We need a solar-powered robot that drives itself along row crops, finds the weeds and puts a small dose of herbicide on each one. Our growers want to stop spraying whole fields, and the first units have to be working on their land next season. After that, plan on 30 a year. It straddles four rows, 50 cm apart on most farms and 45 cm on some, with crop up to 250 mm tall. It should treat at least 1.8 m of width at 0.4 m/s, hit 4,000 weeds an hour, and land each dose within 20 mm. It carries two products that never mix, at least 12 litres of each, and the grower must be able to empty and rinse them easily.

It lives outdoors in rain, dust and full sun, on soft soil and slopes up to 10%, and works ten hours on a summer day with no charging stop. Make it a 24 V machine with 380 W of solar. Someone at either end must be able to stop it, and a hard stop must never tip it over. Whatever stands up highest has to take a 100 N pull forwards.

Between fields it hangs from our tractor carrier, which picks up two points on the centreline, 940 mm apart. Each point needs an 18 mm eye in a fork with a 30 mm gap; allow for double the weight on bumps. For transport keep it under 1.6 m high and 2.2 m long, and inside the 2.55 m road width. Dry mass at most 150 kg. We have a small workshop for machining, welding and assembly, with outside suppliers for castings, mouldings, printing, sheet metal, forming, composites, coating, electronics and catalogue parts.

# The design

**What has to move, and what can stay still**

4,000 weeds an hour is little more than one a second. A fixed row of nozzles that lands within 20 mm needs one every 40 mm: 45 valves over 1.8 m, and 90 for two products. A few moving nozzles can keep up, so I move them.

A cross slide would put long rails in the dust. A delta arm keeps its motors under the roof and sends down only light arms, rods and valves. One delta for the whole width must reach 900 mm sideways. With ball joints that lean 45° it needs rods of 900 / sin 45° = 1,273 mm, longer than the robot's roof is high. Two deltas, centred 500 mm either side of the middle, each need 500 mm, to meet in the middle. With 775 mm rods, a reach of 500 mm leans them by asin(500/775) = 40°. The upper arms are 485 mm. I stagger the centres by 190 mm along the robot so that the elbows can pass.

The shoulders sit 1,050 mm above the soil. At 500 mm out, the arms can still lift a nozzle to about 315 mm, over the 250 mm crop.

**The roof sets the frame**

Two 190 W panels of 1,400 x 940 mm, side by side, give the 380 W and nearly fill the width. The frame follows them: mostly 40 mm aluminium box tube, TIG welded, its top at 1,140 mm. I expect about 24 kg. The same sections in steel would weigh about 70 kg and break the mass limit. At 30 a year, sawn tube and drilling jigs suit the frame, and laser-cut, folded sheet suits the ridge, tray and brackets.

The ridge is a folded duct for cables. Ledges beside it lift the panels' inner edges by 20 mm, so rain runs off. Bars under the ridge take the threads of the lifting lugs and mast.

**Wheels between the rows**

I rate the robot at 130 kg dry. The parts add up to nearer 135 kg before cables, so with 30 litres I calculate with 165 kg, or 1,619 N. Soft soil at 0.12 of the weight takes 194 N, and a 10% slope another 162 N. Two gear motors of 40 N m on 207 mm wheel radii give 386 N. Driving all four wheels isn't needed: two driven front wheels steer by their speed difference, and two casters follow.

Each gear motor sits in a turned housing welded to the foot of a leg. The wheel must not bend the gearbox shaft, so a separate steel axle runs in two 6205 bearings, 32 mm apart. A wheel load of 611 N acts 42.5 mm beyond the outer bearing, which takes 611 x 74.5/32 = 1.4 kN, well within its static rating of 7.8 kN.

Holes every 25 mm set the track. For 50 cm rows the wheels stand at 1,005 mm and the casters at 495 mm from the middle; for 45 cm, at 905 and 445 mm. Steel brackets brace the front legs to the leg beam and forward to a low beam, which also carries the tanks. At the 70 N m peak, the tyre pushes with 338 N. Taken about the leg beam, that becomes 338 x 1,120/194 = 2.0 kN at the bracket's toe. Two struts carry it back up.

On rough ground one caster may carry the whole rear, about 400 N. Its 150 mm trail turns that into 59 N m, so the fork is folded from 6.35 mm steel. The kingpin bearings stand 131 mm apart and take about 450 N each from it.

**Arms that stay where they stop**

About 0.4 kg hangs at the end of each 485 mm upper arm, or 2 N m. At the edge of the reach one arm carries most of the platform, which I estimate at 3.5 N m. The 100 W servos give 5 N m through 25:1 gearboxes, and their brakes hold 0.25 x 25 = 6 N m without current. I need no counter-springs. Each hub has its own pair of 6804 bearings in a milled block, behind a lip seal. Upper arms are aluminium tube, rods are carbon tube. Each platform carries two valves, one per product, so either arm can spray either one.

**Seeing ahead**

A camera under the roof, 0.9 m up, would need a 90° lens to see 1.8 m. On a mast its lens stands 2.05 m up and looks 16° ahead. From there 1.8 m takes 46° and the arms' full 2.0 m takes 50°, so I chose a lens that sees 52°. It sees a weed about 1.4 m before the nearer delta's centre, which leaves 3.6 s at 0.4 m/s. The mast folds to the rear over the front lifting lug. One detent pin locks it, through a stay when it is up and through a tab on the mast when it is folded.

A 100 N pull at the camera puts about 670 N into the stay. Where the stay joins the 35 x 2 mm tube, the bending is 100 x 0.70 = 70 N m, or 43 MPa.

**Tanks as drawers**

Each tank holds 15 litres and slides out through the nose, with its hatch as the handle. The grower undoes a knob, a hose coupling and a plug, then pours it out and rinses it. Tanks are rotationally moulded HDPE, which suits a closed hollow shape at 60 a year.

The nose is vacuum-formed ASA over simple tools. I part it behind the hatches into three sections, with 3.5 mm gaps and wide screw holes, so that it can grow in the sun. Hatches and camera hood are printed in PA12, since they have pockets and bosses and are few.

**Power, wiring and stopping**

Two 12.8 V, 20 Ah batteries hang under the rear beam, where they balance the tanks. Computer, controller board, charger and fuse block sit in two sealed boxes with glands facing down and lids to the rear; the motor drivers are potted. Motor leads run inside the front legs, the camera lead inside the mast with a loop at its hinge, and hoses along one arm and one rod per delta.

There is a stop button on the nose and another at the rear of the ridge. I estimate the centre of mass at 335 mm behind the drive axle and 909 mm up, so the robot tips at 335/909 = 0.37 g. The brakes give 2 x 50 N m / 0.207 m = 483 N, or 0.30 g. Friction in the gearboxes adds to that, and soft soil another 0.12 g, which may lift the casters, but the robot can't go over: 0.65 m/s raises the centre of mass by 0.65² / (2 x 9.81) = 22 mm at most, and going over takes 31 mm even on a 10% downhill.

**Putting it together**

The frame is welded and coated first. Drive legs, caster legs and delta bases are built on the bench and bolted on, followed by rods and platforms. The battery hanger and the loaded tray go in next, then wiring, nose, lugs, panels and mast. The tanks and the boxes' lids go in last. A gear motor comes out on the inner side of its leg with the wheel and bearings left in place.

**Against the brief**

- Treated width: met, 2.0 m within the arms' reach and the lens's view.
- Speed: met, 0.65 m/s at 180°/s.
- Driving itself and finding weeds: not yet shown. Camera, computer and satellite antenna are drawn; their software has to be written and tried in the field.
- 4,000 weeds an hour: each arm has 1.8 s per weed, and a 60° sweep takes 0.3 s plus ramps. To be tested.
- 20 mm placement: to be tested. It depends on tracking the robot's own travel over 1.4 m or more.
- Rows at 45 and 50 cm: track met, within 5 mm.
- Crop 250 mm tall: met under the arms, missed beside the drives. The motor ends hang 167 mm above the soil and reach 111 mm inward from the legs. At 50 cm they stop 24 mm short of the outer rows' centres; at 45 cm they reach them. Tall crop gets brushed there. Before release the gear motors must sit at least 250 - 167 = 83 mm higher. The slope leaves only 30 N for the weight and friction that this adds, so it and the dry mass are to be worked out again.
- Products: met, 15 litres each, with separate tanks, pumps and valves. The tanks come out to be emptied and rinsed; how easily is to be tested.
- 24 V and 380 W: met. Ten hours needs about 1.7 kWh at my estimate of 170 W, or 4.5 hours of full sun at the panels' full rating; losses to heat and charging are still to be counted. To be tested; the batteries alone last about three hours.
- 10% slope: not yet shown. On my soil figure it is 386 N against 356 N, before cables and the raised motors are counted; softer ground to be tested.
- Rain and dust: seals and boxes to be tested.
- Full sun: the heat in the sealed boxes, one with a 25 W computer, is still to be calculated and measured.
- Stopping: a button at each end, met; no tipping, met on the estimated centre of mass.
- 100 N pull: met by calculation for the mast as drawn, not yet for one that folds beside the fork; the stay's foot on the roof is the tightest, at about 160 MPa against a yield near 190.
- Carrier: eyes, gap and spacing met, access to the front eye missed. The folded mast lies across the front fork, and its 35 mm tube shuts the 30 mm gap from above. Before release the mast must fold down beside the fork; its foot and stay then have to be worked out again for the 100 N pull, and the carrier's hold on that eye is to be tested. The front lug carries 1,200 N before cables and raised motors, and is sized for 2,400 N, which leaves nothing for either. Lug and ridge must be recalculated for double the final load; the ridge under it is to be proof-tested at that load, and until then the robot must not be hung from a tractor.
- Transport: met, 1.95 m long with casters trailing, 1.36 m high folded, and 2.19 m wide across the nose.
- Dry mass: met as drawn, about 135 kg, which leaves 15 kg of the 150 kg for cables; with the motors raised, to be worked out again.
- First units next season: open until there is a dated plan with the suppliers' lead times, the raised motors and the new mast fold.

The model doesn't have these two changes yet: it still shows the gear motors at their low height and the mast folding across the front fork.

Two places need watching. The rear legs have no fore-and-aft brace. Their bending when a caster strikes a rut, and the twist this puts into the rear beam, must be worked out before release. Between strut and toe bar, the low beam is bare 30 mm tube: at peak torque it sees about 95 MPa on the 50 cm track, and would see 135 MPa with the legs 50 mm further out. The higher figure is at or beyond what welded 6061 bears, and a torque limit on the motors wouldn't hold back the brakes. Neither row spacing needs a wider track than the 50 cm one, so the front legs' holes end there. Even there, 95 MPa is only a tenth below a welded yield near 105 MPa. Fatigue at the welds must be calculated, and the tube thickened if it fails. The beam is still to be tested at that track.

design.py (build123d, millimetres) builds the pieces and their assembly, and ends with product, the parts list, where each made piece names the folder of its shop programs. Its other words: bodies: what moves as one, the first standing still; joins: how the copies of a body hold; joints: a tree, each at 0 in the pose drawn; stops: copies that meet at the end of a range; loops: pins that close a linkage; rolls: how it runs on the floor; cables: drawn only; order: each copy with the way it comes from, and how far; show: about six seconds of the product at work; along: threaded on before the wire is fixed; carries: the load of its use; yearly: how many are made in a year; spec: the ratings, loads, sizes and flows of such a product; drives: what moves each axis; tools: tool points with their payload. Part 1 of 5:

FILE: design.py
"""Solar-powered field weeding robot: two delta arms spot-spray weeds from under a roof of solar panels."""

import functools
import math

from build123d import *


X, Y, Z = Vector(1, 0, 0), Vector(0, 1, 0), Vector(0, 0, 1)
SIDES = (-1, 1)
TURNS = (Rot(0, 0, 180), Location())  # for the left and the right copy of a piece that is drawn for the right
UP, DOWN = (Align.CENTER, Align.CENTER, Align.MIN), (Align.CENTER, Align.CENTER, Align.MAX)
PITCH = {3: 0.5, 4: 0.7, 5: 0.8, 6: 1, 8: 1.25, 10: 1.5}  # ISO coarse threads
CLEAR = {3: 3.4, 4: 4.5, 5: 5.5, 6: 6.6, 8: 9, 10: 11}  # their clearance holes
FLUSH_NUT = (7, 9)  # hole and countersink of a flush M5 rivet nut
CLINCH = {4: (5.4, 7.9, 2), 5: (6.4, 8.7, 2), 6: (8.7, 11, 4)}  # self-clinching nuts: hole, body, height
SEAT = 0.008  # interference of a bearing ring on its seat: k5 and M7
EDGE = 0.5  # lead-in chamfer
EDGE_BREAK = 0.3  # on cut edges that hands meet, where the piece is too long for the tumbler
DOWEL, DOWEL_DEPTH, DOWEL_FIT = (5, 12), 7, 0.02  # ISO 2338; its holes are reamed so much under size to press, or over size to slip
STRETCH, PLUG_GRIP = 0.025, 0.1  # of a tyre's bead on its rim, and the oversize of a plug in its tube
SLEEVE_HOLE = 12.2  # for the 12 mm sleeves that keep M8 through bolts from crushing a tube
GROMMET_WALL, GROMMET_LIP = 3, 2


def sin(degrees):
    return math.sin(math.radians(degrees))


def cos(degrees):
    return math.cos(math.radians(degrees))


def tan(degrees):
    return math.tan(math.radians(degrees))


# Stock sheet: thickness, and the inside radius that it is bent to
THIN, SHEET, THICK, PLATE, SLAB = 1.52, 2.28, 3.04, 4.76, 6.35
BEND = {THIN: 2, SHEET: 3, THICK: 4, PLATE: 6, SLAB: 8}
STEEL_BEND = 6  # S355 wants more

# Frame
DECK = 1140  # top of the frame above the soil
BEAM, BEAM_WALL, BEAM_R = 40, 2, 3
HEAVY_WALL, HEAVY_R = 3, 4  # tank beam, posts, struts and rear beam, which the legs bend
UNDER = DECK - BEAM
BEAM_Z = DECK - BEAM / 2
RAIL_X, RAIL_END = 1064, 1470
RAIL_START = BEAM / 2
RAIL_IN, RAIL_OUT = RAIL_X - BEAM / 2, RAIL_X + BEAM / 2
FRONT_BEAM_L = 2140
LOW_BEAM, LOW_BEAM_L, LOW_BEAM_TOP = 30, 1870, 941  # carries the tanks
LOW_BEAM_Z = LOW_BEAM_TOP - LOW_BEAM / 2
POST_X, STRUT_ANGLE = 735, 40
TOE_BAR, TOE_BAR_T = 180, 20  # takes the front brackets' toe bolts at every track
LEDGE = 20
DELTA_BEAM_Y, DELTA_BEAM_STEP = 805, 190
TRACK_STEP = 25  # holes that set the track to the crop rows
CHEEK_T, CHEEK_H, CHEEK_START, CHEEK_L = 12, 48, 0.5, 385
CHEEK_SCREWS, CHEEK_BORE = (60, 320), 12

# Roof
PANEL_W, PANEL_L, PANEL_H = 940, 1400, 30
PANEL_OUT, PANEL_FRONT, JUNCTION_X = 1060, 2, -340
SPINE_W = 236
ROOF_TILT = math.degrees(math.atan(LEDGE / (PANEL_OUT - SPINE_W / 2 - LEDGE + BEAM_R)))
PANEL_PAD, PANEL_PAD_GAP = (6, 30, 3), 2.4  # rubber under the panel at each clamp, and what it is squeezed to
SPINE_TOP = DECK + PANEL_W * sin(ROOF_TILT) + PANEL_H * cos(ROOF_TILT) + PANEL_PAD_GAP
SPINE_BAR, SPINE_BAR_X, SPINE_BAR_PITCH = (220, 30, 20), 58, 16  # backs the spine under lugs, mast and stay
CLAMP_YS, CLAMP_X = (275, 1200), 1073
TAB_X, TAB_L, TAB_W, TAB_HOLE = 102, 42, 36, 11
RIVET_NUT_HEAD = 1.5
LUG_YS, LUG_GAP, LUG_EAR, LUG_BASE, LUG_R, LUG_L, LUG_EYE, LUG_EYE_Z = (323, 1263), 30, 8, 10, 3.048, 40, 18, 24
ANTENNA_Y, ANTENNA_D, ANTENNA_H = 1364, 68, 48
TAIL_SLOPE, TAIL_L, TAIL_STOP = 60, 44, 22  # the spine's rear lip, and how far down it the second stop button stands

# Nose
NOSE_WALL = 3.35  # what a 5 mm sheet draws down to
NOSE_HALF = RAIL_OUT + CHEEK_T
NOSE_Y, NOSE_LOW, NOSE_R = -165, 905, 9
BROW_Z, CHIN_Z = 1052, 987  # the creases above and below its upright face
BROW, CHIN = 35, 29  # slopes of the faces beyond them
NOSE_SEAM_GAP = 3.5  # three formed sections, parted behind the hatches, each with room to grow in the sun
CORNER_X = 800
JOWL_AT, JOWL_N = (915, -107, 957), (0.69, -0.45, -0.57)  # the facet under each corner
NOTCH_HALF, NOTCH_DEPTH = 144, 40
CORNER_DIMPLES = [(1049, 1116, 18), (1016, 1103, 24), (978, 1087, 32), (931, 1066, 42), (875, 1042, 52),
                  (1068, 1110, 14), (1038, 1088, 24), (1005, 1062, 32), (963, 1030, 42), (911, 994, 52)]  # x, z, diameter
NOTCH_DIMPLES = [(0, 1045, 46), (0, 993, 44), (60, 1041, 36), (60, 997, 34), (110, 1035, 24), (110, 1004, 24)]
DIMPLE_BALL, DIMPLE_DEPTH = 0.9, 0.15  # radius and depth, in diameters
NOSE_SCREW_XS, NOSE_SCREW_Y, NOSE_SCREW_HOLE = (165, 460, 755, 1050), -10, 8  # 1.5 of play each way; a wing's end screws need 1.2 at 70 C
NOSE_DRAFT, NOSE_SEAT = 1.5, BEAM_R - BEAM / 2  # its top rests on the front beam along y = NOSE_SEAT
NOSE_SCREW_Z = DECK + NOSE_WALL + (NOSE_SCREW_Y + 6 - NOSE_SEAT) * tan(NOSE_DRAFT)
BROW_N, CHIN_N = Vector(0, -sin(BROW), cos(BROW)), Vector(0, -sin(CHIN), -cos(CHIN))
HATCH_X, HATCH_W, HATCH_BACK, HATCH_LEAN, HATCH_T, HATCH_TONGUE = 390, 348, -95, 3.6, 2.5, 64
WINDOW_W, WINDOW_LOW, WINDOW_HIGH, WINDOW_R = 338, 946, 1098.5, 9  # the tank passes
NECK_SLOT_W, NECK_SLOT_HIGH, NECK_SLOT_R = 52, 1136.5, 20  # and its filler neck
GRIP_W, GRIP_FLOOR, GRIP_ROOF, GRIP_TOP_BACK, GRIP_LOW_BACK = 176, 1060, 1019, -112, -130
HATCH_SCREW_X, CHIN_SCREW_Y, BROW_SCREW_Y = 145, -110, -125
FILLER_Y, FILLER_D, FILLER_HOLE, FILLER_DEPTH = -66, 48, 44, 54
CAP_D, CAP_H = 78, 28
SONAR_XS, SONAR_Z, SONAR_D = (175, 630), 1021, 18
LAMP_X, LAMP_Y = 182, -153
PLATE_Y = -78  # control plate
CONTROLS = {"stop": (-42, 0, 22.5), "key": (28, 13, 19), "start": (6, -14, 12), "reset": (50, -14, 12)}  # along, up the slope, hole

# Bay behind the nose
TRAY_HALF, TRAY_FRONT, TRAY_BACK, TRAY_FLANGE = 650, -70, 251, 36
TRAY_PAD = 4
TRAY_LOW = LOW_BEAM_TOP + TRAY_PAD
TRAY_TOP = TRAY_LOW + SHEET
TRAY_LIP_XS, TRAY_TAB_W, TRAY_LIP_L = (185, 610), 56, 50
TRAY_SCREW_XS = (178, 618)
TRAY_HANGER_XS = (150, 600)
TRAY_PORTS, PORT_D = ((-135, -40), (135, -40), (-135, 200)), 25
TANK_X, TANK_W, TANK_WALL, TANK_R = HATCH_X, 334, 3.2, 10  # 15 litres up to the filler's mouth
TANK_GAP, BOSS_D = 9, 20  # welded bosses stand the tank so far off the hatch and off the tray's wall
TANK_BACK, TANK_TOP = TRAY_BACK - TANK_GAP, 1097
SCOOP_W, SCOOP_Y = 192, -124  # room for the hatch's finger pockets and the filler neck
TANK_RIB_X, TANK_RIB_R, TANK_RIB = 70, 20, 5
OUTLET_X, LEVEL_X, TANK_PORT_Z, TANK_LOCK_Z = 105, 35, 978, 1060  # on the tank's back
TANK_PORT, TANK_PORT_HOLE, TANK_PORT_WAY = (20, 34, 6), 24, 38  # thread, flange and height; its hole in the tank and in the tray's wall
GUIDE, GUIDE_WALL, GUIDE_L, GUIDE_Y, GUIDE_PLAY, GUIDE_SCREWS = 20, 2, 240, 80, 1, (12, 200)
PUMP_X, PUMP_Z, PUMP_SCREWS = 235, 1040, (40, 38)
WHEEL_DRIVER, WHEEL_DRIVER_AT = (80, 56, 26), (612, 130)
DISTRIBUTOR, DISTRIBUTOR_Y = (170, 50, 22), 70
MODULE_EAR, MODULE_SOCKET = 6, 6
PROBE_Y, PROBE_L = 137, 152
CLIP_HALF, CLIP_H = 11.5, 7

# Two sealed boxes with their lids to the rear: control behind the tray, power and batteries under the rear beam
BOX, BOX_LID, BOX_WALL, BOX_CORNER, BOX_Z = (360, 160, 90), 20, 4, 20, 1016
BOX_SCREWS, BOX_FEET, BOX_FOOT_DEPTH = (342, 142), (336, 90), 11
GASKET, GASKET_GROOVE = (1.7, 2), (2.6, 1.6)  # width and height
GLAND_D, GLAND_PITCH, GLAND_COUNT, GLAND_Z, GLAND_H = 16, 30, 10, 36, 25
UNIT_PLATE, UNIT_PLATE_SCREWS, UNIT_PLATE_Z = (316, 148), (296, 134), 9
UNITS = {"Vision computer": ((104, 88, 45), 0, 92), "Solar charger": ((100, 113, 40), 1, -108), "Power unit": ((200, 113, 66), 1, 46)}  # size, box, place along it
BOARD_AT, BOARD, BOARD_HOLES, BOARD_LIFT, STANDOFF_HOLE = (-85, 12), (140, 90, 1.6), (130, 80), 8, 4.2
TERMINALS = {"supply": (-50, 36), "CAN": (-20, 36), "level 1": (10, 36), "level 2": (35, 36),
             **{name: (-50 + 20 * k, -36) for k, name in enumerate(("pump 1", "valve 1", "valve 2", "valve 3", "valve 4", "pump 2"))}}  # on the board
HANGER_HALF, HANGER_BACK, HANGER_SHELF, HANGER_LOW, HANGER_SCREW_XS = 210, RAIL_END - BEAM, 106, 922, (60, 180)
SHELF_Z = HANGER_LOW + THICK
BATTERY, BATTERY_PAD = (77, 181, 165), 4
BATTERY_POSTS, FUSE = (22, -60, 6), (20, 20, 14)
STRAP_W, STRAP_FOOT = 30, 15
HOOK_PAD, HOOK_PAD_GAP, HOOK_L = (28, 30, 3), 2.2, 32

# Front legs and wheel drives; along the axle, sizes count outward from the middle of the leg
LEG_X, LEG_Y, LEG, LEG_WALL, LEG_R = 860, 230, 50, 3, 6
LEG_FRONT = LEG_Y - LEG / 2
BRACKET_LOW, BRACKET_FORK, BRACKET_TOP = 720, 810, DECK - 2
BRACKET_SPAN, BRACKET_TAB_X, BRACKET_TAB_H = 250, 15, 46
BRACKET_PLAY = 0.6  # round the leg, for the powder coat on both
LEG_BOLT_X, LEG_BOLT_ZS = 12, (760, 1082)
LEG_CABLE_HOLE, LEG_CABLE_Z = 25, 1040  # the drive's plugs pass
WHEEL_LEADS = ((5, -3), (4, 3))  # motor cable, and brake and encoder cable: diameter, and place across the leg
LEG_SETTINGS = range(-3, 2)  # steps of track adjustment, from 45 to 50 cm rows; further out the legs would overload the tank beam
TYRE_D, TYRE_W, LUGS, LUG_H, TREAD_W, TREAD_ANGLE = 414, 112, 15, 13, 16, 37
AXLE_Z = TYRE_D / 2
RIM_D, RIM_FLANGE_D, RIM_W, WHEEL_AT = 202, 238, 84, 120
WHEEL_PCD, WHEEL_PILOT, WHEEL_DISC = 100, 50, 3
HOUSING_D, HOUSING_NOSE_D, HOUSING_BORE = 80, 66, 70
HOUSING_IN, HOUSING_SHOULDER, HOUSING_STEP, HOUSING_OUT = -50, -35, 36, 96
COVER_THREAD, COVER_PITCH, COVER_END = 76, 1.5, -111
O_GROOVE_D, O_GROOVE_W = 73, 3  # O-ring 72 x 2
GEAR_FACE, GEAR_WEB, GEAR_PILOT, GEAR_PCD, GEAR_SHAFT, GEAR_KEY = 28, 6, 28, 40, 14, 5
GEAR_SIZES = ((58, 58), (64, 42), (46, 25), (36, 8))  # gearbox, motor, brake, encoder: diameter, length
GEAR_DOG_HOLE, GEAR_PLAY = 8.7, 0.2  # the gear motor rides on the axle; four screw heads in the web take its torque
COVER_FLOOR, MOTOR_PAD = 4, (30, 2.5)
WHEEL_BEARING, WHEEL_BEARINGS_AT = (25, 52, 15), (38, 70)  # 6205
WHEEL_SPACERS = ((25.1, 32), (45, 51.8))  # between the inner and between the outer rings
WHEEL_SPACER_L = WHEEL_BEARINGS_AT[1] - WHEEL_BEARINGS_AT[0] - WHEEL_BEARING[2]
WHEEL_SEAL = (35, 52, 7)
HUB_AT = WHEEL_BEARINGS_AT[1] + WHEEL_BEARING[2]
HUB_FACE, HUB_END, HUB_D, HUB_FLANGE = 112, 118, 124, 14
AXLE_IN, AXLE_END, AXLE_COLLAR, AXLE_SOCKET = 35, 117, 30, 32
HUB_KEY, HUB_KEY_AT = (25, 8, 7), 102  # DIN 6885
CABLE_HOLE, CABLE_HOLE_AT, DRAIN_HOLE = 25, -8, 4

# Rear legs and casters; along the swivel, heights count from the top of the fork
REAR_X, REAR_Y, REAR_LEG = 470, RAIL_END - BEAM / 2, 40
REAR_SPAN, REAR_FORK = 150, 890
GUSSET_GAP = 1  # the bracket's edge stays clear of the gusset, so that both seat on the leg
REAR_SETTINGS = range(-2, 5)
REAR_BOLT_XS, REAR_BOLT_ZS = (0, TRACK_STEP, REAR_SPAN), (760, 1040, 1080)  # inward along the beam, and up the leg
FORK_TOP, FORK_IN, FORK_FRONT, FORK_BACK, FORK_SKIRT, FORK_EYE = 372, 126, 20, 44, 36, 18
FORK_T, FORK_RELIEF = SLAB, 6  # the trail twists the crown, so its corners beside the skirt are round
CASTER_D, CASTER_W, CASTER_RIM_D, CASTER_FLANGE_D, CASTER_RIM_W, TRAIL = 356, 108, 152, 184, 80, 150
CASTER_BLOCKS = 40
CASTER_DROP = FORK_TOP - CASTER_D / 2
CASTER_BEARING, CASTER_HUB = (20, 42, 12), 70  # 6004
CASTER_BALL, CASTER_BALL_CIRCLE = 6.35, 31  # of the 6004
CASTER_PLAY = 1  # end play of the wheel in its fork, so that the axle screws never load the balls
FOOT_BEARING, HEAD_BEARING, SWIVEL_BEARINGS_AT = (20, 37, 9), (20, 32, 7), (6, 138)  # 6904 and 6804
SWIVEL_LOW, SWIVEL_COLLAR, SWIVEL_COLLAR_D, SWIVEL_WAY, SWIVEL_SCREW = 5, 19, 44, 25, 78
SWIVEL_TOP = SWIVEL_BEARINGS_AT[1] + HEAD_BEARING[2]
KINGPIN_SPIGOT, KINGPIN_COLLAR, KINGPIN_SPACER = 24, 36, (21, 23)  # the spacer turns clear of the swivel screws' tips

# Delta arms; along the shoulder, sizes count from the plane of the arm toward the motor
DELTA_X, DELTA_PLATE_D, DELTA_BOLT_X = 500, 400, 120
DELTAS = {"left": (Vector(-DELTA_X, DELTA_BEAM_Y + DELTA_BEAM_STEP / 2, 0), 0), "right": (Vector(DELTA_X, DELTA_BEAM_Y - DELTA_BEAM_STEP / 2, 0), 180)}  # centre and turn
AZIMUTHS = (30, 150, 270)
PLATFORM_AT = {"left": Vector(-385, 610, 212), "right": Vector(540, 300, 220)}
SHOULDER_R, SHOULDER_DROP = 110, 44
SHOULDER_Z = UNDER - SLAB - SHOULDER_DROP
SHOULDER_RANGE = (-2, 90)  # below the level
ARM_L, ARM_D, ARM_WALL, ARM_TIP = 485, 25, 1.5, 16
ROD_L, ROD_D, ROD_GAP = 775, 8, 100
PLATFORM_R = 50
BAR_D, BALL_D, BALL_AT, SOCKET_FLOOR = 12, 12, 17, 16
BAR_L = ROD_GAP - 2 * BALL_AT
BAR_COLLAR = (15, 3)  # stops the bar against the arm, or against the platform's tab
ARM_HUB_D, ARM_HUB_HALF, ARM_HUB_END = 44, 17, 55
ARM_SOCKET, ARM_MOUTH, ARM_FLOOR, ARM_PIN = 25.2, 17, -14, (6, 40)  # 0.1 of epoxy round the tube
BLOCK_W, BLOCK_FROM, BLOCK_TO, BLOCK_WAY, BLOCK_SCREWS, BLOCK_DOWELS = 58, 18, 57, 29, 28, 24
DOWEL_SLOT = 7  # a block's outer dowel only clocks it, in a slot that points at the inner one
ARM_BEARING, ARM_BEARINGS_AT, ARM_SEAL = (20, 32, 7), (27, 45), (22, 35, 7)  # 6804
ARM_SPACER, ARM_SPACER_L = (20.2, 23.8), ARM_BEARINGS_AT[1] - ARM_BEARINGS_AT[0] - ARM_BEARING[2]
BLOCK_RING, BLOCK_RING_PLAY = (28.5, 31.9), 0.1  # between the far bearing and the gearbox's pilot
SERVO_FLANGE, SERVO_HOLES, SERVO_PILOT, SERVO_SHAFT, SERVO_KEY = (56, 5), 47.14, (38.1, 1.6), 12, 4  # NEMA 23 face
SERVO_SIZES = ((52, 45), (50, 36), (40, 15), (40, 12))  # gearbox, motor, brake, encoder
LIGHTENING_AT, LIGHTENING_D = (42, 72), 48
BUFFER_R, BUFFER_H = 190, 25
STANDOFF_R, STANDOFF_ANGLE, STANDOFF_L = 150, 82, 100
DELTA_DRIVER, DELTA_DRIVER_X, DELTA_PORT = (96, 76, 24), 96, 30
TUB_D, TUB_H, TUB_R, TUB_WALL, TUB_DRAFT, TUB_SLOT, TUB_SLOT_FROM = 446, 88, 36, 2.1, 4, 36, 85
VALVE_Y, VALVE_D, VALVE_H, VALVE_COVER_D, VALVE_COVER_H, VALVE_SCREW_X = 17, 24, 52, 84, 65, 30

# Mast; its sizes count from the middle of its foot bar
MAST_D, MAST_WALL, MAST_L, MAST_LEAN = 35, 2, 880, 4
MAST_OFFSET, MAST_PIVOT_H, HEEL = 31, 22, (32, 16)  # it hinges behind its foot, and so folds down above the lug's eye
MAST_PIVOT = Vector(0, MAST_OFFSET, SPINE_TOP + MAST_PIVOT_H)
FOOT_T, FOOT_HALF, FOOT_BAR, FOOT_H, FOOT_STRUT = 15.88, 83, 18, 170, 17
MAST_BOLT_Y, MAST_EAR = 30, 14
MAST_GAP = 1.6  # between heel and ear: the flange of a bush, and 0.6 of play for the scatter of saw and brake
PIVOT_SHOULDER, PIVOT_THREAD, PIVOT_SEAT, PIVOT_TAP = 12, 11, 5, 18  # ISO 7379 8 x 12, and how deep the heel is drilled and tapped for it
MAST_PAD, MAST_PAD_X = (40, 12, 7), 45  # the forward stop, under the foot bar
MAST_CABLE_AT, MAST_CABLE_HOLE, MAST_CABLE_Z, MAST_GROMMET_GRIP = (-28, 62), 12, 60, 3.7
LOCK_AT, LOCK_D, LATCH_EYE, SLEEVE_D, SLEEVE_L = 215, 8, 8.5, 14, 42
STAY_X, STAY_W, STAY_TIP, STAY_Y, STAY_LIFT, STAY_WASHER, STAY_KNOB = 25, 20, 34, 252, 18, 1.6, 20
STAY_FOOT_L, STAY_FOOT_X = 40, STAY_X + SLAB + 1
STAY_STOP = (STAY_W / 2 + DOWEL[0] / 2, -33)  # from the stay's pivot: parks it along the mast
HEAD_ROWS = [(842, 58, 35, 56), (870, 57, 39, 61), (905, 54, 39, 62), (940, 47, 35, 56), (968, 39, 27, 44), (986, 32, 16, 27), (993, 29, 7, 11)]  # height, lead, half width, half length
HEAD_WALL, NECK_D, NECK_LOW, NECK_TOP, NECK_SCREW = 2.5, 43, 810, 925, 822
HEAD_SCREW_X, HEAD_CABLE_Z, NECK_COLLAR, NECK_BOSS = 29, 891, (46, 22), (11, 27)
CAMERA_D, CAMERA_L, CAMERA_LEAD, CAMERA_TILT = 34, 62, 70, 20


# ---------------------------------------------------------------- helpers


def at(origin, z=Z, x=None):
    return Location(Plane(origin, x_dir=x, z_dir=z))


def each(frames, *places):
    return [frame * place for frame in frames for place in places]


def along(*zs):
    return [Pos(0, 0, z) for z in zs]


def flipped(z):
    return Pos(0, 0, z) * Rot(180, 0, 0)


def outline(points, plane=Plane.XY):
    """A sketch through corners (u, v) or (u, v, radius)."""
    with BuildSketch(plane) as sketch:
        Polygon(*[p[:2] for p in points], align=None)
        for u, v, radius in (p for p in points if len(p) == 3):
            fillet(sketch.vertices().sort_by_distance((u, v, 0))[0], radius)
    return sketch.sketch


def half_section(*points):
    """A sketch through corners (radius, z), to revolve about Z."""
    return outline(points, Plane.XZ)


def strip(points, t, plane=Plane.XY, radius=None):
    """The edge of bent sheet: points run along one face, and the thickness lies to their left."""
    line = [Vector(*p) for p in points]
    ways = [(b - a).normalized() for a, b in zip(line, line[1:])]
    near, far, radius = [], [], radius or BEND[t]
    for i, p in enumerate(line):
        before, after = ways[max(i - 1, 0)], ways[min(i, len(ways) - 1)]
        q = p + Z.cross(before + after) * (t / (1 + before.dot(after)))
        turn = before.cross(after).Z
        radii = [(), ()] if abs(turn) < 1e-6 else [(radius + t,), (radius,)][:: 1 if turn > 0 else -1]
        near.append((p.X, p.Y, *radii[0]))
        far.append((q.X, q.Y, *radii[1]))
    return outline(near + far[::-1], plane)


def cut_edges(sheet, t):
    """The edges along the outline of a sheet piece, on both of its faces."""
    broad = [face for face in sheet.faces() if 2 * face.area / face.outer_wire().length > t]
    edges = [edge for face in broad for edge in face.outer_wire().edges()]
    return [edge for edge in edges if edges.count(edge) == 1]


def edges_broken(sheet, t):
    with BuildPart() as piece:
        add(sheet)
        chamfer(cut_edges(piece.part, t), EDGE_BREAK)
    return piece.part


def box_section(w, h, wall, r, plane):
    with BuildSketch(plane) as sketch:
        RectangleRounded(w, h, r)
        RectangleRounded(w - 2 * wall, h - 2 * wall, r - wall, mode=Mode.SUBTRACT)
    return sketch.sketch


def deburr_ends(tube, axis=Axis.X):
    """Inside and out."""
    ends = tube.faces().sort_by(axis)
    chamfer([*ends[0].edges(), *ends[-1].edges()], EDGE_BREAK)


def drill(d, depth, *places):
    """Holes into the faces that the places look out of."""
    with Locations(*places):
        Cylinder(d / 2, depth, align=DOWN, mode=Mode.SUBTRACT)


def drill_blind(d, depth, core, end, *places):
    """Tapped or reamed to the depth, in a drilled core that runs on to its end."""
    drill(d, depth, *places)
    drill(core, end, *places)
    with Locations(*[p * Pos(0, 0, -end) * Rot(180, 0, 0) for p in places]):
        Cone(core / 2, 0, core / 2 / tan(59), align=UP, mode=Mode.SUBTRACT)


def tap_blind(d, depth, *places):
    """Blind threads, with the tap drill three pitches deeper."""
    drill_blind(d, depth, d - PITCH[d], depth + 3 * PITCH[d], *places)


def lead_in(d, *places):
    with Locations(*places):
        Cone(d / 2, d / 2 + EDGE, EDGE, align=DOWN, mode=Mode.SUBTRACT)


def flush_nut_holes(*places):
    hole, head = FLUSH_NUT
    drill(hole, HEAVY_WALL, *places)
    with Locations(*places):
        Cone(hole / 2, head / 2, (head - hole) / 2, align=DOWN, mode=Mode.SUBTRACT)


def bar_holes(y, *xs):
    """The pairs of screws into the bar that lies under the spine at y."""
    return [(x, y + s * SPINE_BAR_PITCH / 2) for x in xs for s in SIDES]


def sleeved_holes(width, wall, *places):
    """M8 through a tube along Y, at x and z; the front wall is opened up for the sleeve."""
    mouths = [at((x, -width / 2, z), -Y) for x, z in places]
    drill(CLEAR[8], width, *mouths)
    drill(SLEEVE_HOLE, wall, *mouths)


def countersink(d, depth, *places):
    """Holes for ISO 10642 screws."""
    drill(CLEAR[d], depth, *places)
    with Locations(*places):
        Cone(d / 2, 1.12 * d, 0.62 * d, align=DOWN, mode=Mode.SUBTRACT)


def mirrored(xs):
    return [side * x for side in SIDES for x in xs]


def on_brow(x, y, inset=0):
    return at(Vector(x, y, BROW_Z + (y - NOSE_Y) * tan(BROW)) - BROW_N * inset, BROW_N, X)


def on_chin(x, y, inset=0):
    return at(Vector(x, y, CHIN_Z - (y - NOSE_Y) * tan(CHIN)) - CHIN_N * inset, CHIN_N, X)


def around(radius, count, start=0):
    return [(radius * cos(start + 360 * k / count), radius * sin(start + 360 * k / count)) for k in range(count)]


def corners(w, h):
    return [(i * w / 2, j * h / 2) for i in SIDES for j in SIDES]


# ---------------------------------------------------------------- frame: aluminium box tube, TIG welded


def make_side_rail():
    """The right-hand one; turned over, it is the left-hand one."""
    with BuildPart() as rail:
        extrude(box_section(BEAM, BEAM, BEAM_WALL, BEAM_R, Plane.XZ.offset(-RAIL_START)), amount=RAIL_END - RAIL_START, dir=Y)
        drill(9, BEAM, *[at((CLAMP_X - RAIL_X, y, BEAM / 2)) for y in CLAMP_YS])  # rivet nuts; the lower holes drain the tube
        flush_nut_holes(*[at((BEAM / 2, y, 0), X) for y in CHEEK_SCREWS])
    return rail.part


def make_front_beam():
    with BuildPart() as beam:
        extrude(box_section(BEAM, BEAM, BEAM_WALL, BEAM_R, Plane.YZ), amount=FRONT_BEAM_L / 2, both=True)
        flush_nut_holes(*[at((x, NOSE_SCREW_Y, BEAM / 2)) for x in mirrored(NOSE_SCREW_XS)])
    return beam.part


def track_holes(settings, *xs):
    return mirrored(sorted({x + k * TRACK_STEP for x in xs for k in settings}))


def make_leg_beam():
    with BuildPart() as beam:
        extrude(box_section(LEG, BEAM, BEAM_WALL, BEAM_R, Plane.YZ), amount=RAIL_IN, both=True)
        deburr_ends(beam)
        sleeved_holes(LEG, BEAM_WALL, *[(x, 0) for x in track_holes(LEG_SETTINGS, LEG_X, LEG_X - BRACKET_SPAN)])
        flush_nut_holes(*[at((x, 0, -BEAM / 2), -Z) for x in mirrored(TRAY_HANGER_XS)])
    return beam.part


def make_delta_beam():
    xs = mirrored((DELTA_X - DELTA_BOLT_X, DELTA_X + DELTA_BOLT_X))
    with BuildPart() as beam:
        extrude(box_section(BEAM, BEAM, BEAM_WALL, BEAM_R, Plane.YZ), amount=RAIL_IN, both=True)
        deburr_ends(beam)
        drill(12, BEAM_WALL, *[at((x, 0, BEAM / 2)) for x in xs])  # the screw heads pass, and bear on the lower wall
        drill(CLEAR[6], BEAM_WALL, *[at((x, 0, -BEAM / 2), -Z) for x in xs])
    return beam.part


REAR_TRACK_XS = track_holes(REAR_SETTINGS, *[REAR_X - x for x in REAR_BOLT_XS])


def make_rear_beam():
    with BuildPart() as beam:
        extrude(box_section(BEAM, BEAM, HEAVY_WALL, HEAVY_R, Plane.YZ), amount=RAIL_IN, both=True)
        deburr_ends(beam)
        sleeved_holes(BEAM, HEAVY_WALL, *[(x, 0) for x in REAR_TRACK_XS])
        lead_in(CLEAR[8], *[at((x, BEAM / 2, 0), Y) for x in REAR_TRACK_XS])  # the spare holes lie open to the hand
        flush_nut_holes(*[at((x, -BEAM / 2, 0), -Y) for x in mirrored(HANGER_SCREW_XS)])
    return beam.part


def make_tank_beam():
    with BuildPart() as beam:
        extrude(box_section(LOW_BEAM, LOW_BEAM, HEAVY_WALL, HEAVY_R, Plane.YZ), amount=LOW_BEAM_L / 2, both=True)
        deburr_ends(beam)
        flush_nut_holes(*[at((x, 0, LOW_BEAM / 2)) for x in mirrored(TRAY_SCREW_XS)])
    return beam.part


def make_toe_bar():
    """Welded behind each end of the tank beam, so that the track is set from behind the nose. Turned half round, it is the left-hand one."""
    with BuildPart() as bar:
        Box(TOE_BAR, TOE_BAR_T, LOW_BEAM)
        drill(8, TOE_BAR_T, *[at((k * TRACK_STEP, TOE_BAR_T / 2, 0), Y) for k in LEG_SETTINGS])  # M8
    return bar.part


def make_post():
    with BuildPart() as post:
        extrude(box_section(LOW_BEAM, LOW_BEAM, HEAVY_WALL, HEAVY_R, Plane.XY), amount=UNDER - LOW_BEAM_TOP)
    return post.part


STRUT_L = (LEG_Y - LOW_BEAM) / cos(STRUT_ANGLE)


def make_strut():
    """Rises along its Y from the tank beam to the leg beam, and takes the wheel's push off the post."""
    with BuildPart() as strut:
        extrude(box_section(LOW_BEAM, LOW_BEAM, HEAVY_WALL, HEAVY_R, Plane.XZ.offset(LOW_BEAM)), amount=STRUT_L + 2 * LOW_BEAM, dir=Y)
        split(bisect_by=Plane((0, 0, 0), z_dir=(0, cos(STRUT_ANGLE), -sin(STRUT_ANGLE))), keep=Keep.TOP)
        split(bisect_by=Plane((0, STRUT_L, 0), z_dir=(0, sin(STRUT_ANGLE), cos(STRUT_ANGLE))), keep=Keep.BOTTOM)
    return strut.part


def make_ledge():
    with BuildPart() as ledge:
        extrude(box_section(LEDGE, LEDGE, BEAM_WALL, BEAM_R, Plane.XZ), amount=(RAIL_END - PANEL_FRONT) / 2, both=True)
        deburr_ends(ledge, Axis.Y)
    return ledge.part


LUG_SCREWS = [p for y in LUG_YS for p in bar_holes(y, 0)]
MAST_SCREWS = bar_holes(MAST_BOLT_Y, -SPINE_BAR_X, SPINE_BAR_X) + bar_holes(STAY_Y, SPINE_BAR_X)


def make_spine_bar():
    with BuildPart() as bar:
        Box(*SPINE_BAR)
        drill(6, SPINE_BAR[2], *[at((x, y, SPINE_BAR[2] / 2)) for x, y in bar_holes(0, -SPINE_BAR_X, 0, SPINE_BAR_X)])  # M6
    return bar.part


TAIL_SEAT = Pos(0, RAIL_END, 0) * Rot(-TAIL_SLOPE, 0, 0) * Pos(0, TAIL_STOP, 0)  # of the second stop button


def spine_sheet():
    """The ridge of the roof, and the duct for the cables. Its top is z = 0."""
    half, drop, corner = SPINE_W / 2, DECK - SPINE_TOP, BEND[THICK] + THICK + 1
    with BuildPart() as spine:
        extrude(strip([(half, drop), (half, 0), (-half, 0), (-half, drop)], THICK, Plane.XZ.offset(-PANEL_FRONT - corner)), amount=RAIL_END - PANEL_FRONT - 2 * corner, dir=Y)
        extrude(strip([(RAIL_END + TAIL_L * cos(TAIL_SLOPE), -TAIL_L * sin(TAIL_SLOPE)), (RAIL_END, 0), (RAIL_END - 2 * corner, 0)], THICK, Plane.YZ), amount=half - corner, both=True)
        extrude(strip([(PANEL_FRONT + 2 * corner, 0), (PANEL_FRONT, 0), (PANEL_FRONT, drop)], THICK, Plane.YZ), amount=half - corner, both=True)
        drill(CLINCH[5][0], THICK, *[at((x, y, 0)) for x in mirrored([TAB_X]) for y in CLAMP_YS])
        drill(CLEAR[6], THICK, *[at((x, y, 0)) for x, y in LUG_SCREWS + MAST_SCREWS])
        drill(MAST_CABLE_HOLE, THICK, at((*MAST_CABLE_AT, 0)))
        drill(12.5, THICK, at((0, ANTENNA_Y, 0)))
        drill(CONTROLS["stop"][2], THICK, TAIL_SEAT)
    return spine.part


def make_spine():
    return edges_broken(spine_sheet(), THICK)


def make_cheek():
    """Rubbing strip that carries the flank of the nose back along the rail; turned over for the other side."""
    with BuildPart() as cheek:
        extrude(outline([(0, CHEEK_START), (CHEEK_T, CHEEK_START), (CHEEK_T, CHEEK_L - CHEEK_T), (0, CHEEK_L)]), amount=CHEEK_H / 2, both=True)
        drill(CLEAR[6], CHEEK_T, *[at((CHEEK_T, y, 0), X) for y in CHEEK_SCREWS])
        drill(CHEEK_BORE, CHEEK_T / 2, *[at((CHEEK_T, y, 0), X) for y in CHEEK_SCREWS])
    return cheek.part


def make_panel_tab():
    with BuildPart() as tab:
        with BuildSketch():
            with Locations((TAB_L / 2 - TAB_HOLE, 0)):
                RectangleRounded(TAB_L, TAB_W, 4)
            Circle(CLEAR[5] / 2, mode=Mode.SUBTRACT)
        extrude(amount=THICK)
    return tab.part


def make_lifting_lug():
    """Takes the pin of the tractor's carrier; the folded mast lies on its two ears, above the eye."""
    half, top = LUG_GAP / 2 + LUG_EAR, LUG_EYE_Z + LUG_L / 2
    with BuildPart() as lug:
        with BuildSketch(Plane.YZ):
            Rectangle(LUG_L, LUG_EYE_Z, align=(Align.CENTER, Align.MIN))
            with Locations((0, LUG_EYE_Z)):
                Circle(LUG_L / 2)
                Circle(LUG_EYE / 2, mode=Mode.SUBTRACT)
        extrude(amount=half, both=True)
        extrude(outline([(-LUG_GAP / 2, top), (-LUG_GAP / 2, LUG_BASE, LUG_R), (LUG_GAP / 2, LUG_BASE, LUG_R), (LUG_GAP / 2, top)], Plane.XZ), amount=LUG_L, both=True, mode=Mode.SUBTRACT)
        countersink(6, LUG_BASE, *[at((x, y, LUG_BASE)) for x, y in bar_holes(0, 0)])
    return lug.part


def make_panel_frame():
    with BuildPart() as frame:
        Box(PANEL_W, PANEL_L, PANEL_H, align=UP)
        Box(PANEL_W - 56, PANEL_L - 56, PANEL_H, align=UP, mode=Mode.SUBTRACT)
        with Locations((0, 0, 2)):
            Box(PANEL_W - 22, PANEL_L - 22, PANEL_H, align=UP, mode=Mode.SUBTRACT)
    return frame.part


def make_panel_laminate():
    with BuildPart() as laminate:
        with Locations((0, 0, PANEL_H - 1.5)):
            Box(PANEL_W - 22, PANEL_L - 22, 4.5, align=DOWN)
        with Locations((JUNCTION_X, 0, PANEL_H - 6)):
            Box(80, 100, 18, align=DOWN)  # junction box
    return laminate.part


def make_end_clamp():
    """Its origin is the foot of its screw hole; the lip presses the panel onto a rubber pad."""
    wall, lip = PANEL_OUT + 1 - CLAMP_X, PANEL_OUT - 7 - CLAMP_X
    high = PANEL_H / cos(ROOF_TILT) + 7 * tan(ROOF_TILT) + PANEL_PAD_GAP - RIVET_NUT_HEAD
    with BuildPart() as clamp:
        extrude(outline([(wall, 0), (10, 0), (10, 3), (wall + 3, 3), (wall + 3, high + 3), (lip, high + 3), (lip, high), (wall, high - (wall - lip) * tan(ROOF_TILT))], Plane.XZ), amount=18, both=True)
        drill(CLEAR[6], 3, at((0, 0, 3)))
    return clamp.part


def make_tube_plug():
    shank = BEAM - 2 * BEAM_WALL + PLUG_GRIP
    with BuildPart() as plug:
        with BuildSketch():
            RectangleRounded(BEAM, BEAM, BEAM_R)
        extrude(amount=3)
        extrude(box_section(shank, shank, 0.9, BEAM_R - BEAM_WALL, Plane.XY), amount=-13)
    return plug.part


def make_antenna():
    r = ANTENNA_D / 2
    with BuildPart() as antenna:
        revolve(half_section((0, -14), (6, -14), (6, 0), (r - 3, 0), (r - 3, 6), (r, 6), (r, 16, 12), (7, ANTENNA_H, 10), (0, ANTENNA_H)), Axis.Z)
    return antenna.part


# ---------------------------------------------------------------- nose


@functools.cache
def nose_skin(inset, back):
    """The faceted body of the nose, inset from its outside, from its front to y = back."""
    facets = [((0, NOSE_SEAT, DECK + NOSE_WALL), Vector(0, -sin(NOSE_DRAFT), cos(NOSE_DRAFT))), ((0, NOSE_Y, BROW_Z), BROW_N), ((0, NOSE_Y, 0), -Y), ((0, NOSE_Y, CHIN_Z), CHIN_N), ((0, 0, NOSE_LOW), Vector(0, -sin(3), -cos(3)))]
    for s in SIDES:
        facets += [((s * NOSE_HALF, 0, 0), Vector(s * cos(3), -sin(3), 0)), ((s * CORNER_X, NOSE_Y, 0), Vector(s, -2, 0)),
                   ((s * JOWL_AT[0], *JOWL_AT[1:]), Vector(s * JOWL_N[0], *JOWL_N[1:]))]
    with BuildPart() as skin:
        with Locations((0, back - 200, SONAR_Z)):
            Box(2400, 400, 400)
        for point, normal in facets:
            split(bisect_by=Plane(Vector(point) - normal.normalized() * inset, z_dir=normal), keep=Keep.BOTTOM)
        fillet([e for e in skin.edges() if e.center().Y < back - 1], NOSE_R - inset)
    return skin.part


def nose_section(inset):
    """The section through brow, face and chin, inset from the outside."""
    front, back = NOSE_Y + inset, HATCH_BACK + 20
    brow = lambda y: BROW_Z + (y - NOSE_Y) * tan(BROW) - inset / cos(BROW)
    chin = lambda y: CHIN_Z - (y - NOSE_Y) * tan(CHIN) + inset / cos(CHIN)
    return outline([(back, chin(back)), (back, brow(back)), (front, brow(front), NOSE_R - inset), (front, chin(front), NOSE_R - inset)], Plane.YZ)


def nose_body(centre, inset=0, back=0, past=0):
    """The centre or the right wing of the nose as a solid: its outside, or, inset by its wall and run on past the seam, the tool that it is formed over."""
    lean, draft = NOTCH_DEPTH / NOTCH_HALF, -0.1 * bool(past)
    root = NOSE_Y + NOTCH_DEPTH + inset * math.hypot(1, lean)
    if centre:
        dimples = [(Vector(s * x, NOSE_Y + NOTCH_DEPTH - lean * (x or 10), z), Vector(-s * lean * bool(x), -1, 0), d) for s in SIDES for x, z, d in NOTCH_DIMPLES if x or s > 0]
        seams = [Plane((s * (HATCH_X - NOSE_SEAM_GAP / 2 + past), NOSE_Y, 0), z_dir=(s, draft, 0)) for s in SIDES]
    else:
        dimples = [(Vector(x, NOSE_Y + (x - CORNER_X) / 2, z), Vector(1, -2, 0), d) for x, z, d in CORNER_DIMPLES]
        seams = [Plane((HATCH_X + NOSE_SEAM_GAP / 2 - past, NOSE_Y, 0), z_dir=(-1, draft, 0))]
    balls = [Solid.make_sphere(DIMPLE_BALL * d + inset, Plane(p + n.normalized() * (DIMPLE_BALL - DIMPLE_DEPTH) * d, x_dir=n, z_dir=Z)) for p, n, d in dimples]
    with BuildPart() as body:
        add(nose_skin(inset, back))
        for seam in seams:
            split(bisect_by=seam, keep=Keep.BOTTOM)
        if centre:
            extrude(outline([(0, root), (-2 * NOTCH_HALF, root - 2 * NOTCH_DEPTH), (2 * NOTCH_HALF, root - 2 * NOTCH_DEPTH)], Plane.XY.offset(NOSE_LOW - 10)), amount=300, dir=Z, mode=Mode.SUBTRACT)
        for row in (balls[::2], balls[1::2]):
            add(row, mode=Mode.SUBTRACT)
    return body.part


def control_place(name, inset=0):
    x, up, _ = CONTROLS[name]
    return on_brow(x, PLATE_Y, inset) * Pos(0, up, 0)


def chin_screws(inset=0):
    return [on_chin(x, CHIN_SCREW_Y, inset) for x in mirrored(TRAY_LIP_XS)]


def hatch_screws(inset=0):
    """Counted from the middle of the hatch."""
    return [face(x, y, inset) for x in mirrored([HATCH_SCREW_X]) for face, y in ((on_chin, CHIN_SCREW_Y), (on_brow, BROW_SCREW_Y))]


def nose_holes(side):
    """Diameter and place of each hole that is drilled after forming: side is -1 or 1 for a wing, 0 for the centre."""
    holes = [*[(CONTROLS[name][2], control_place(name)) for name in CONTROLS],
             *[(SONAR_D, at((x, NOSE_Y, SONAR_Z), -Y)) for x in mirrored(SONAR_XS)], *[(5, on_brow(x, LAMP_Y)) for x in mirrored([LAMP_X])],
             *[(NOSE_SCREW_HOLE, at((x, NOSE_SCREW_Y, NOSE_SCREW_Z))) for x in mirrored(NOSE_SCREW_XS)], *[(NOSE_SCREW_HOLE, p) for p in chin_screws()]]
    return [(d, p) for d, p in holes if (p.position.X > HATCH_X) - (p.position.X < -HATCH_X) == side]


def nose_shell(centre):
    """Each section has half of the window that a tank slides through."""
    with BuildPart() as shell:
        add(nose_body(centre))
        add(nose_body(centre, NOSE_WALL, 5, 5), mode=Mode.SUBTRACT)
        add([Solid.make_cylinder(d / 2, NOSE_WALL + 2, Plane(p * Pos(0, 0, -NOSE_WALL - 1))) for d, p in nose_holes(0 if centre else 1)], mode=Mode.SUBTRACT)
        with BuildSketch(Plane.XZ):
            with Locations(*[(x, WINDOW_LOW) for x in mirrored([HATCH_X])]):
                RectangleRounded(WINDOW_W, WINDOW_HIGH - WINDOW_LOW, WINDOW_R, align=(Align.CENTER, Align.MIN))
                RectangleRounded(NECK_SLOT_W, NECK_SLOT_HIGH - WINDOW_LOW, NECK_SLOT_R, align=(Align.CENTER, Align.MIN))
        extrude(amount=5 - NOSE_Y, mode=Mode.SUBTRACT)
    return shell.part


def make_nose_centre():
    return nose_shell(True)


@functools.cache
def make_right_wing():
    return nose_shell(False)


def make_left_wing():
    with BuildPart() as wing:
        add(make_right_wing())
        mirror(about=Plane.YZ, mode=Mode.REPLACE)
    return wing.part


def hatch_body(inset):
    """The hatch as a solid, with the two finger pockets that leave a handle between them."""
    with BuildPart() as body:
        extrude(nose_section(inset - HATCH_T), amount=HATCH_W / 2 + inset, both=True)
        split(bisect_by=Plane(on_brow(0, HATCH_BACK).position + Y * inset, z_dir=(0, -cos(HATCH_LEAN), -sin(HATCH_LEAN))), keep=Keep.TOP)
        for back, level, way in ((GRIP_TOP_BACK, GRIP_FLOOR, 1), (GRIP_LOW_BACK, GRIP_ROOF, -1)):
            with BuildSketch(Plane.XY.offset(level - way * inset)):
                with Locations((0, back - 40)):
                    RectangleRounded(GRIP_W + 2 * inset, 80 + 2 * inset, 12 + inset)
            extrude(amount=way * 100, mode=Mode.SUBTRACT)
    return body.part


def make_hatch():
    """The front and handle of a tank; its tongue covers the slot under the filler neck."""
    with BuildPart() as hatch:
        add(hatch_body(0))
        add(hatch_body(HATCH_T), mode=Mode.SUBTRACT)
        with BuildSketch(Plane(on_brow(0, FILLER_Y))):
            Rectangle(HATCH_TONGUE, (FILLER_Y - HATCH_BACK) / cos(BROW) + 5, align=(Align.CENTER, Align.MAX))
            Circle(FILLER_D / 2 + 1.5, mode=Mode.SUBTRACT)
        extrude(amount=HATCH_T)
        drill(CLEAR[5], HATCH_T + 1, *hatch_screws(-HATCH_T))
    return hatch.part


def make_control_plate():
    with BuildPart() as plate:
        with BuildSketch():
            with Locations((20, 0)):
                RectangleRounded(92, 56, 8)
            with Locations(CONTROLS["stop"][:2]):
                Circle(30)
            for x, y, d in CONTROLS.values():
                with Locations((x, y)):
                    Circle(d / 2, mode=Mode.SUBTRACT)
        extrude(amount=THIN)
    return plate.part


def make_stop_body():
    with BuildPart() as body:
        revolve(half_section((0, -13), (11, -13), (11, 0), (14.75, 0), (14.75, 11, 1.2), (9.15, 11), (9.15, 5), (0, 5)), Axis.Z)
    return body.part


def make_stop_head():
    with BuildPart() as head:
        revolve(half_section((0, 10.2), (9, 10.2), (9, 20), (20, 20, 1.5), (20, 39, 9.5), (0, 39)), Axis.Z)
    return head.part


def make_stop_contacts():
    with BuildPart() as contacts:
        with Locations((0, 0, -13)):
            Box(29.5, 29.5, 6, align=DOWN)
        with Locations((0, -5, -19), (0, 5, -19)):
            Box(38, 9.7, 28, align=DOWN)
    return contacts.part


def make_key_switch():
    with BuildPart() as switch:
        revolve(half_section((0, -30), (7, -30), (7, -16), (9.5, -16), (9.5, 0), (12, 0), (12, 2.5), (9, 5), (0, 5)), Axis.Z)
        extrude(outline([(-3.5, 4), (3.5, 4), (3.5, 9), (9, 12), (9, 24, 6), (-9, 24, 6), (-9, 12), (-3.5, 9)], Plane.XZ), amount=1.5, both=True)
    return switch.part


def make_push_button():
    with BuildPart() as button:
        revolve(half_section((0, -20), (4.5, -20), (4.5, -13), (6, -13), (6, 0), (8.5, 0), (8.5, 2.5), (5, 2.5), (5, 5, 1), (0, 5)), Axis.Z)
    return button.part


def make_sonar():
    with BuildPart() as sonar:
        revolve(half_section((0, -22), (SONAR_D / 2 - 1, -22), (SONAR_D / 2, -20), (SONAR_D / 2, 0), (12, 0), (11, 2.5), (7.5, 2.5), (7.5, 1.5), (0, 1.5)), Axis.Z)
    return sonar.part


def make_lamp():
    with BuildPart() as lamp:
        Box(50, 16, 8, align=UP)
        fillet(lamp.edges().filter_by(Axis.Z), 5)
    return lamp.part


# ---------------------------------------------------------------- bay behind the nose


def chin_y(z, inset):
    """Where a plane inset from the chin is at that height."""
    return NOSE_Y + (CHIN_Z + inset / cos(CHIN) - z) / tan(CHIN)


def on_tray(points, lift=0):
    return [Pos(x, y, TRAY_TOP + lift) for x, y in points]


def module_ears(size, z=0):
    return [Pos(s * (size[0] / 2 + MODULE_EAR), 0, z) for s in SIDES]


TRAY_REAR = TRAY_BACK + SHEET
GUIDES = each(on_tray([(x, GUIDE_Y) for x in mirrored([TANK_X])]), *[turn * Pos(TANK_W / 2 + GUIDE_PLAY, 0, 0) for turn in TURNS])
GUIDE_SEATS = each(GUIDES, *[Pos(GUIDE_SCREWS[0], s * GUIDE_SCREWS[1] / 2, 0) for s in SIDES])
WHEEL_DRIVERS = each(on_tray([(s * WHEEL_DRIVER_AT[0], WHEEL_DRIVER_AT[1]) for s in SIDES]), Rot(0, 0, 90))
DISTRIBUTORS = on_tray([(0, DISTRIBUTOR_Y)])
MODULE_SEATS = each(WHEEL_DRIVERS, *module_ears(WHEEL_DRIVER)) + each(DISTRIBUTORS, *module_ears(DISTRIBUTOR))
PUMPS = [at((x, TRAY_REAR, PUMP_Z), Y, X) for x in mirrored([PUMP_X])]
PUMP_FEET = [Pos(x, y, 0) for x, y in corners(*PUMP_SCREWS)[::3]]
TRAY_NUTS = GUIDE_SEATS + MODULE_SEATS + each(PUMPS, *PUMP_FEET)
BOXES = [at((0, y, BOX_Z), Y, -X) for y in (TRAY_REAR, HANGER_BACK)]  # control and power; their y is up
BOX_SEATS = [Pos(x, y, 0) for x, y in corners(*BOX_FEET)]
TANKS = [Pos(x, 0, 0) for x in mirrored([TANK_X])]
OUTLET_PORT, LEVEL_PORT = (at((x, TANK_BACK, TANK_PORT_Z), Y) for x in (OUTLET_X, LEVEL_X))
TANK_LOCK = at((0, TANK_BACK, TANK_LOCK_Z), Y)

def tray_sheet():
    """The tanks slide on its floor, up to its wall; lips carry the chin of the nose, and tabs hang it from the leg beam."""
    heel, edge = chin_y(TRAY_LOW, NOSE_WALL), UNDER - BEND[SHEET] - SHEET - 1
    lip = (heel - TRAY_LIP_L * cos(CHIN), TRAY_LOW + TRAY_LIP_L * sin(CHIN))
    with BuildPart() as tray:
        extrude(strip([(TRAY_FRONT, TRAY_LOW), (TRAY_REAR, TRAY_LOW), (TRAY_REAR, edge)], SHEET, Plane.YZ), amount=TRAY_HALF, both=True)
        for x in mirrored(TRAY_LIP_XS):
            extrude(strip([lip, (heel, TRAY_LOW), (TRAY_FRONT + 5, TRAY_LOW)], SHEET, Plane.YZ.offset(x)), amount=TRAY_TAB_W / 2, both=True)
        for x in mirrored(TRAY_HANGER_XS):
            extrude(strip([(TRAY_REAR, edge - 5), (TRAY_REAR, UNDER), (TRAY_BACK - TRAY_FLANGE, UNDER)], SHEET, Plane.YZ.offset(x)), amount=TRAY_TAB_W / 2, both=True)
        drill(CLINCH[5][0], SHEET, *chin_screws(NOSE_WALL))
        drill(CLINCH[4][0], SHEET, *TRAY_NUTS)
        drill(CLINCH[6][0], SHEET, at((0, PROBE_Y, TRAY_TOP)))
        drill(CLEAR[5], SHEET, *[at((x, LOW_BEAM / 2, TRAY_TOP)) for x in mirrored(TRAY_SCREW_XS)], *[at((x, LEG_Y, UNDER)) for x in mirrored(TRAY_HANGER_XS)])
        drill(CLEAR[6], SHEET, *each(BOXES[:1], *BOX_SEATS), *each(TANKS, TANK_LOCK * Pos(0, 0, TANK_GAP + SHEET)))
        drill(TANK_PORT_WAY, SHEET, *each(each(TANKS, OUTLET_PORT, LEVEL_PORT), *along(TANK_GAP + SHEET)))
        drill(PORT_D, SHEET, *on_tray(TRAY_PORTS))
    return tray.part


def make_tray():
    return edges_broken(tray_sheet(), SHEET)


def make_tank_guide():
    with BuildPart() as guide:
        extrude(outline([(0, 0), (GUIDE, 0), (GUIDE, GUIDE_WALL), (GUIDE_WALL, GUIDE_WALL), (GUIDE_WALL, GUIDE), (0, GUIDE)], Plane.XZ), amount=GUIDE_L / 2, both=True)
        drill(CLEAR[4], GUIDE_WALL, *[at((GUIDE_SCREWS[0], s * GUIDE_SCREWS[1] / 2, GUIDE_WALL)) for s in SIDES])
    return guide.part


def brow_y(z, inset):
    """Where a plane inset from the brow is at that height."""
    return NOSE_Y + (z - BROW_Z + inset / cos(BROW)) / tan(BROW)


def tank_section(front, depth):
    """From its back to an upright front, between the chin and a slope that lies so deep under the brow."""
    return outline([(TANK_BACK, TRAY_TOP), (TANK_BACK, TANK_TOP), (brow_y(TANK_TOP, depth), TANK_TOP), (front, TANK_TOP - (brow_y(TANK_TOP, depth) - front) * tan(BROW)),
                    (front, TRAY_TOP + (chin_y(TRAY_TOP, TANK_GAP) - front) * tan(CHIN)), (chin_y(TRAY_TOP, TANK_GAP), TRAY_TOP)], Plane.YZ)


def tank_body(inset=0):
    """The tank as a solid; its x is counted from its middle. Its two cheeks reach forward to the hatch."""
    cheek = (TANK_W - SCOOP_W) / 2
    with BuildPart() as body:
        extrude(tank_section(SCOOP_Y, FILLER_DEPTH), amount=TANK_W / 2, both=True)
        for x in mirrored([(SCOOP_W + cheek) / 2]):
            extrude(Pos(x, 0, 0) * tank_section(NOSE_Y + TANK_GAP, TANK_GAP), amount=cheek / 2, both=True)
        fillet(body.edges(), TANK_R)
        if inset:
            offset(amount=-inset)
        with Locations(*[(x, 0, z) for x in mirrored([TANK_RIB_X]) for z in (TRAY_TOP - TANK_RIB_R + TANK_RIB, TANK_TOP + TANK_RIB_R - TANK_RIB)]):
            Cylinder(TANK_RIB_R + inset, 2 * TANK_W, rotation=(90, 0, 0), mode=Mode.SUBTRACT)  # ribs against warping
    return body.part


def tank_holes():
    """The filler, and two ports in its back: for the strainer and for the level switch."""
    return [(FILLER_HOLE, on_brow(0, FILLER_Y, FILLER_DEPTH)), (TANK_PORT_HOLE, OUTLET_PORT), (TANK_PORT_HOLE, LEVEL_PORT)]


def make_tank():
    """A drawer: with its knob, hose and plug undone it is drawn out by the hatch, to be poured out and rinsed."""
    with BuildPart() as tank:
        add(tank_body())
        add(tank_body(TANK_WALL), mode=Mode.SUBTRACT)
        for d, place in tank_holes():
            drill(d, TANK_WALL + 1, place)
    return tank.part


def make_tank_boss():
    with BuildPart() as boss:
        revolve(half_section((0, 0), (BOSS_D / 2, 0), (BOSS_D / 2, 3), (7, 3), (7, TANK_GAP), (2.5, TANK_GAP), (2.5, 0.7), (0, 0.7)), Axis.Z)
    return boss.part


def make_tank_port():
    bore, flange, high = TANK_PORT
    spigot = TANK_PORT_HOLE / 2 - 0.05
    with BuildPart() as port:
        revolve(half_section((bore / 2, -TANK_WALL), (spigot, -TANK_WALL), (spigot, 0), (flange / 2, 0), (flange / 2, 3), (flange / 2 - 3, high), (bore / 2, high)), Axis.Z)
    return port.part


def make_star_knob():
    with BuildPart() as knob:
        revolve(half_section((0, -10), (2.5, -10), (2.5, 0), (6, 0), (6, 8), (12.5, 8), (12.5, 16, 2), (0, 16)), Axis.Z)
        with Locations(*around(14, 7)):
            Cylinder(4, 16, align=UP, mode=Mode.SUBTRACT)
    return knob.part
